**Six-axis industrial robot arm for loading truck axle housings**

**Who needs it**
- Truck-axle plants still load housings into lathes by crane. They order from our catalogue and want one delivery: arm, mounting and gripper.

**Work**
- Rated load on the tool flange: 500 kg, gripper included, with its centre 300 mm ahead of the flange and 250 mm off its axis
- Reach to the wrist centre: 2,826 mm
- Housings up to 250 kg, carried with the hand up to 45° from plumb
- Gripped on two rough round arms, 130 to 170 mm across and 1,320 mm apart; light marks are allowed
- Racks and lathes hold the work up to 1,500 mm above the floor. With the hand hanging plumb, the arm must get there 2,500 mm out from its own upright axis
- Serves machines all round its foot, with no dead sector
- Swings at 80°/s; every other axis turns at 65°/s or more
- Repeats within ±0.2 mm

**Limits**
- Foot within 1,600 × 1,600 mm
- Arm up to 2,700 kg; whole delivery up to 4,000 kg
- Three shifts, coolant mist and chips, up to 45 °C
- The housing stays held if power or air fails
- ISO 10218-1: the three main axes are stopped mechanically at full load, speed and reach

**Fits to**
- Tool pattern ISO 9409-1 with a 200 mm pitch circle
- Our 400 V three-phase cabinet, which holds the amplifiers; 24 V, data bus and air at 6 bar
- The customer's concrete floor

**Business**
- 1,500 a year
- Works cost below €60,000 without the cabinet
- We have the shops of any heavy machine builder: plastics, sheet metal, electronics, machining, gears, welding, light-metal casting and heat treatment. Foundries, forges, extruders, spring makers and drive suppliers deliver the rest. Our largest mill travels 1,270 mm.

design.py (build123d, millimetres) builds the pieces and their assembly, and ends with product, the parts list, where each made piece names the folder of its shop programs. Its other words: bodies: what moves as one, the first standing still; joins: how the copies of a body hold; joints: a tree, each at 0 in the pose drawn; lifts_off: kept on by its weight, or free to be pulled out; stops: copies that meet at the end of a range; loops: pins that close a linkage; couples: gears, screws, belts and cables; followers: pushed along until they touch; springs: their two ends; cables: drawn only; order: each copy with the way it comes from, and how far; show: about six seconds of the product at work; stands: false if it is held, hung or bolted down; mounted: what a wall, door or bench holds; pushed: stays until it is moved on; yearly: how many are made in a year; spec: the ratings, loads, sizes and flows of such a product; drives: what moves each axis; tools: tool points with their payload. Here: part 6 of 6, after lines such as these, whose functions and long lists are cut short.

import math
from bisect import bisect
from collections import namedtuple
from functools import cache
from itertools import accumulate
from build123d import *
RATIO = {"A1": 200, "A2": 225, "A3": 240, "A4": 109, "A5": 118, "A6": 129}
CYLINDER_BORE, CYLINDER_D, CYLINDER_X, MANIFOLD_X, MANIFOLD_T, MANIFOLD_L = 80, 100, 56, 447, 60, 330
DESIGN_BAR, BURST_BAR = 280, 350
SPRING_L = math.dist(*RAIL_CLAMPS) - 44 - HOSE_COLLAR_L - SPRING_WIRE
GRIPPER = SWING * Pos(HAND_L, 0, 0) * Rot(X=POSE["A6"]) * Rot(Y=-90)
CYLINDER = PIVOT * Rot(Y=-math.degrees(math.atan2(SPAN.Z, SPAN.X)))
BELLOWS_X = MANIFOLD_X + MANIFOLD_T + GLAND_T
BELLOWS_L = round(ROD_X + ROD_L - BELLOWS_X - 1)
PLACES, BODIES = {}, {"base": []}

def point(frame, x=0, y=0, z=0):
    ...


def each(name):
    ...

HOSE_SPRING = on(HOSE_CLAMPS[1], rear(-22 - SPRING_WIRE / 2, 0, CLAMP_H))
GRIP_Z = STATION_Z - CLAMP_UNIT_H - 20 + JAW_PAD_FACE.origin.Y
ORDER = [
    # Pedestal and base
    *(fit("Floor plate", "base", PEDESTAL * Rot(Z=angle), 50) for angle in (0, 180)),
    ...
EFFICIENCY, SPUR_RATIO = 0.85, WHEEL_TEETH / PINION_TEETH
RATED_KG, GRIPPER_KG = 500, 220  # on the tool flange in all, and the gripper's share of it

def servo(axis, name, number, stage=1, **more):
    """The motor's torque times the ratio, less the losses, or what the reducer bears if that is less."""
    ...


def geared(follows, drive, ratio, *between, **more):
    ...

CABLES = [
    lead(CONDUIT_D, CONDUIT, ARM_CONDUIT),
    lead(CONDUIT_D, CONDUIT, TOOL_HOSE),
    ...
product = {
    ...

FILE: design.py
    "springs": [{"copy": "Bellows-1", "from": ["cylinder", point(CYLINDER, BELLOWS_X)], "to": ["rod", point(CYLINDER, BELLOWS_X + BELLOWS_L)]},
                {"copy": "Hose spring-1", "from": ["forearm", point(HOSE_SPRING, z=-3)], "to": ["forearm", point(HOSE_SPRING, z=SPRING_L + 3)]}],
    "couples": [
        geared("A1 rotor", "A1", RATIO["A1"], "A1 reducer input-1", "A1 reducer carrier-1", unit=True),
        geared("A2 rotor", "A2", -RATIO["A2"], "A2 reducer input-1", "A2 reducer case-1", unit=True),
        geared("A3 rotor", "A3", -RATIO["A3"], "A3 reducer input-1", "A3 reducer carrier-1", unit=True),
        geared("A4 shaft", "A4", -RATIO["A4"], "A4 reducer input-1", "A4 reducer carrier-1", unit=True),
        geared("A4 rotor", "A4 shaft", -SPUR_RATIO, "A4 pinion-1", "A4 wheel-1"),
        geared("A5 input", "A5", -RATIO["A5"], "A5 reducer input-1", "A5 reducer case-1", unit=True),
        geared("A5 idler", "A5 input", -1, "Idler-2", "Side gear-4"),
        geared("A5 cross shaft", "A5 idler", -1, "Side gear-3", "Idler-2"),
        geared("A5 shaft", "A5 cross shaft", 1, "Hollow mitre gear-1", "Large mitre gear-1"),
        geared("A5 rotor", "A5 shaft", -SPUR_RATIO, "A5 pinion-1", "A5 wheel-1"),
        geared("A5 rotor cage", "A4", -SPUR_RATIO, "A5 pinion-1", "A5 wheel-1"),
        geared("A6 input", "A6", RATIO["A6"], "A6 reducer input-1", "A6 reducer carrier-1", unit=True),
        geared("A6 axle", "A6 input", 1, "Mitre gear-2", "Mitre gear-1"),
        geared("A6 idler", "A6 axle", -1, "Idler-1", "Side gear-2"),
        geared("A6 cross shaft", "A6 idler", -1, "Side gear-1", "Idler-1"),
        geared("A6 shaft", "A6 cross shaft", -1, "Pinned mitre gear-1", "Mitre gear-3"),
        geared("A6 idler cage", "A5", -1, "Idler-1", "Side gear-2"),
        geared("A6 cross shaft cage", "A6 idler cage", -1, "Side gear-1", "Idler-1"),
        geared("A6 shaft cage", "A6 cross shaft cage", -1, "Pinned mitre gear-1", "Mitre gear-3"),
        geared("jaw 1b", "jaw 1a", 1, "Base jaw-2", "Base jaw-1", unit=True),
        geared("jaw 2b", "jaw 2a", 1, "Base jaw-4", "Base jaw-3", unit=True),
    ],
    "drives": [
        servo("A1", "Main", 1),
        # The counterbalance is filled to 140 bar with the link arm upright, over nitrogen at 126 bar. A fast move to A2's limit raises it to 211 bar and 80 kN,
        # and to 244 bar with the gas at 55 C: 70 % of what bursts the disc.
        # Stretched out with the hand plumb, weight and work ask 23 kN m of A2; the counterbalance takes up to 14.4, and leaves the motor 8.8 kN m at most.
        servo("A2", "Main", 2),
        servo("A3", "Main", 3),
        servo("A4", "Wrist", 1, SPUR_RATIO),
        servo("A5", "Wrist", 2, SPUR_RATIO, **{"with": "A4"}),
        servo("A6", "Wrist", 3, **{"with": "A5"}),  # and with A4
        {"joint": "jaw 1a", "by": ["Clamp unit-1", "Base jaw-1"], "rated": 8000, "peak": 8000, "speed": 100},
        {"joint": "jaw 2a", "by": ["Clamp unit-2", "Base jaw-3"], "rated": 8000, "peak": 8000, "speed": 100},
    ],
    # The work lies in the jaws' prisms, 765 from the flange. So far out, the load diagram allows all of it with the hand up to 50 degrees from plumb,
    # and 200 kg with the hand level: either asks 3.5 kN m of A5. With the hand plumb, as it carries, A3 bears 6.9 kN m at most.
    "tools": [{"on": "Tool flange-1", "at": point(GRIPPER, z=GRIP_Z), "payload_kg": RATED_KG - GRIPPER_KG}],
    "cables": CABLES,
    "order": ORDER,
    "show": [
        {"move": {"jaw 1a": 40, "jaw 2a": 40}, "seconds": 0.4},
        {"move": {"A2": 8, "A3": -2, "A5": -6}, "seconds": 0.8},
        {"move": {"jaw 1a": -7, "jaw 2a": -7}, "seconds": 0.4},
        {"move": {"A2": -38, "A3": 8, "A5": 30}, "seconds": 1.2},
        {"move": {"A1": 85, "A2": -16, "A3": -22, "A4": 35, "A5": 30, "A6": -60}, "seconds": 1.7},
        {"move": {"A1": 0, "A2": 0, "A3": 0, "A4": 0, "A5": 0, "A6": 0, "jaw 1a": 0, "jaw 2a": 0}, "seconds": 1.7},
    ],
    "stands": False,
    "mounted": each("Floor plate"),  # by twelve M24 resin anchors, which belong to the floor and are not drawn
    "spec": {"grams": 1000 * (2385 + 900 + GRIPPER_KG),  # the robot; the pedestal is an estimate
             "volts": 400, "mates": [["Tool flange-1", "PCD 200"]], "loads": [{"in": "Cylinder barrel-1", "bar": DESIGN_BAR}],
             "flows": [{"of": "oil", "bar": DESIGN_BAR, "in": point(CYLINDER, MANIFOLD_X, 0, 30), "out": point(port, z=10), "bore": 8} for port in PLACES["Accumulator"]]},
}
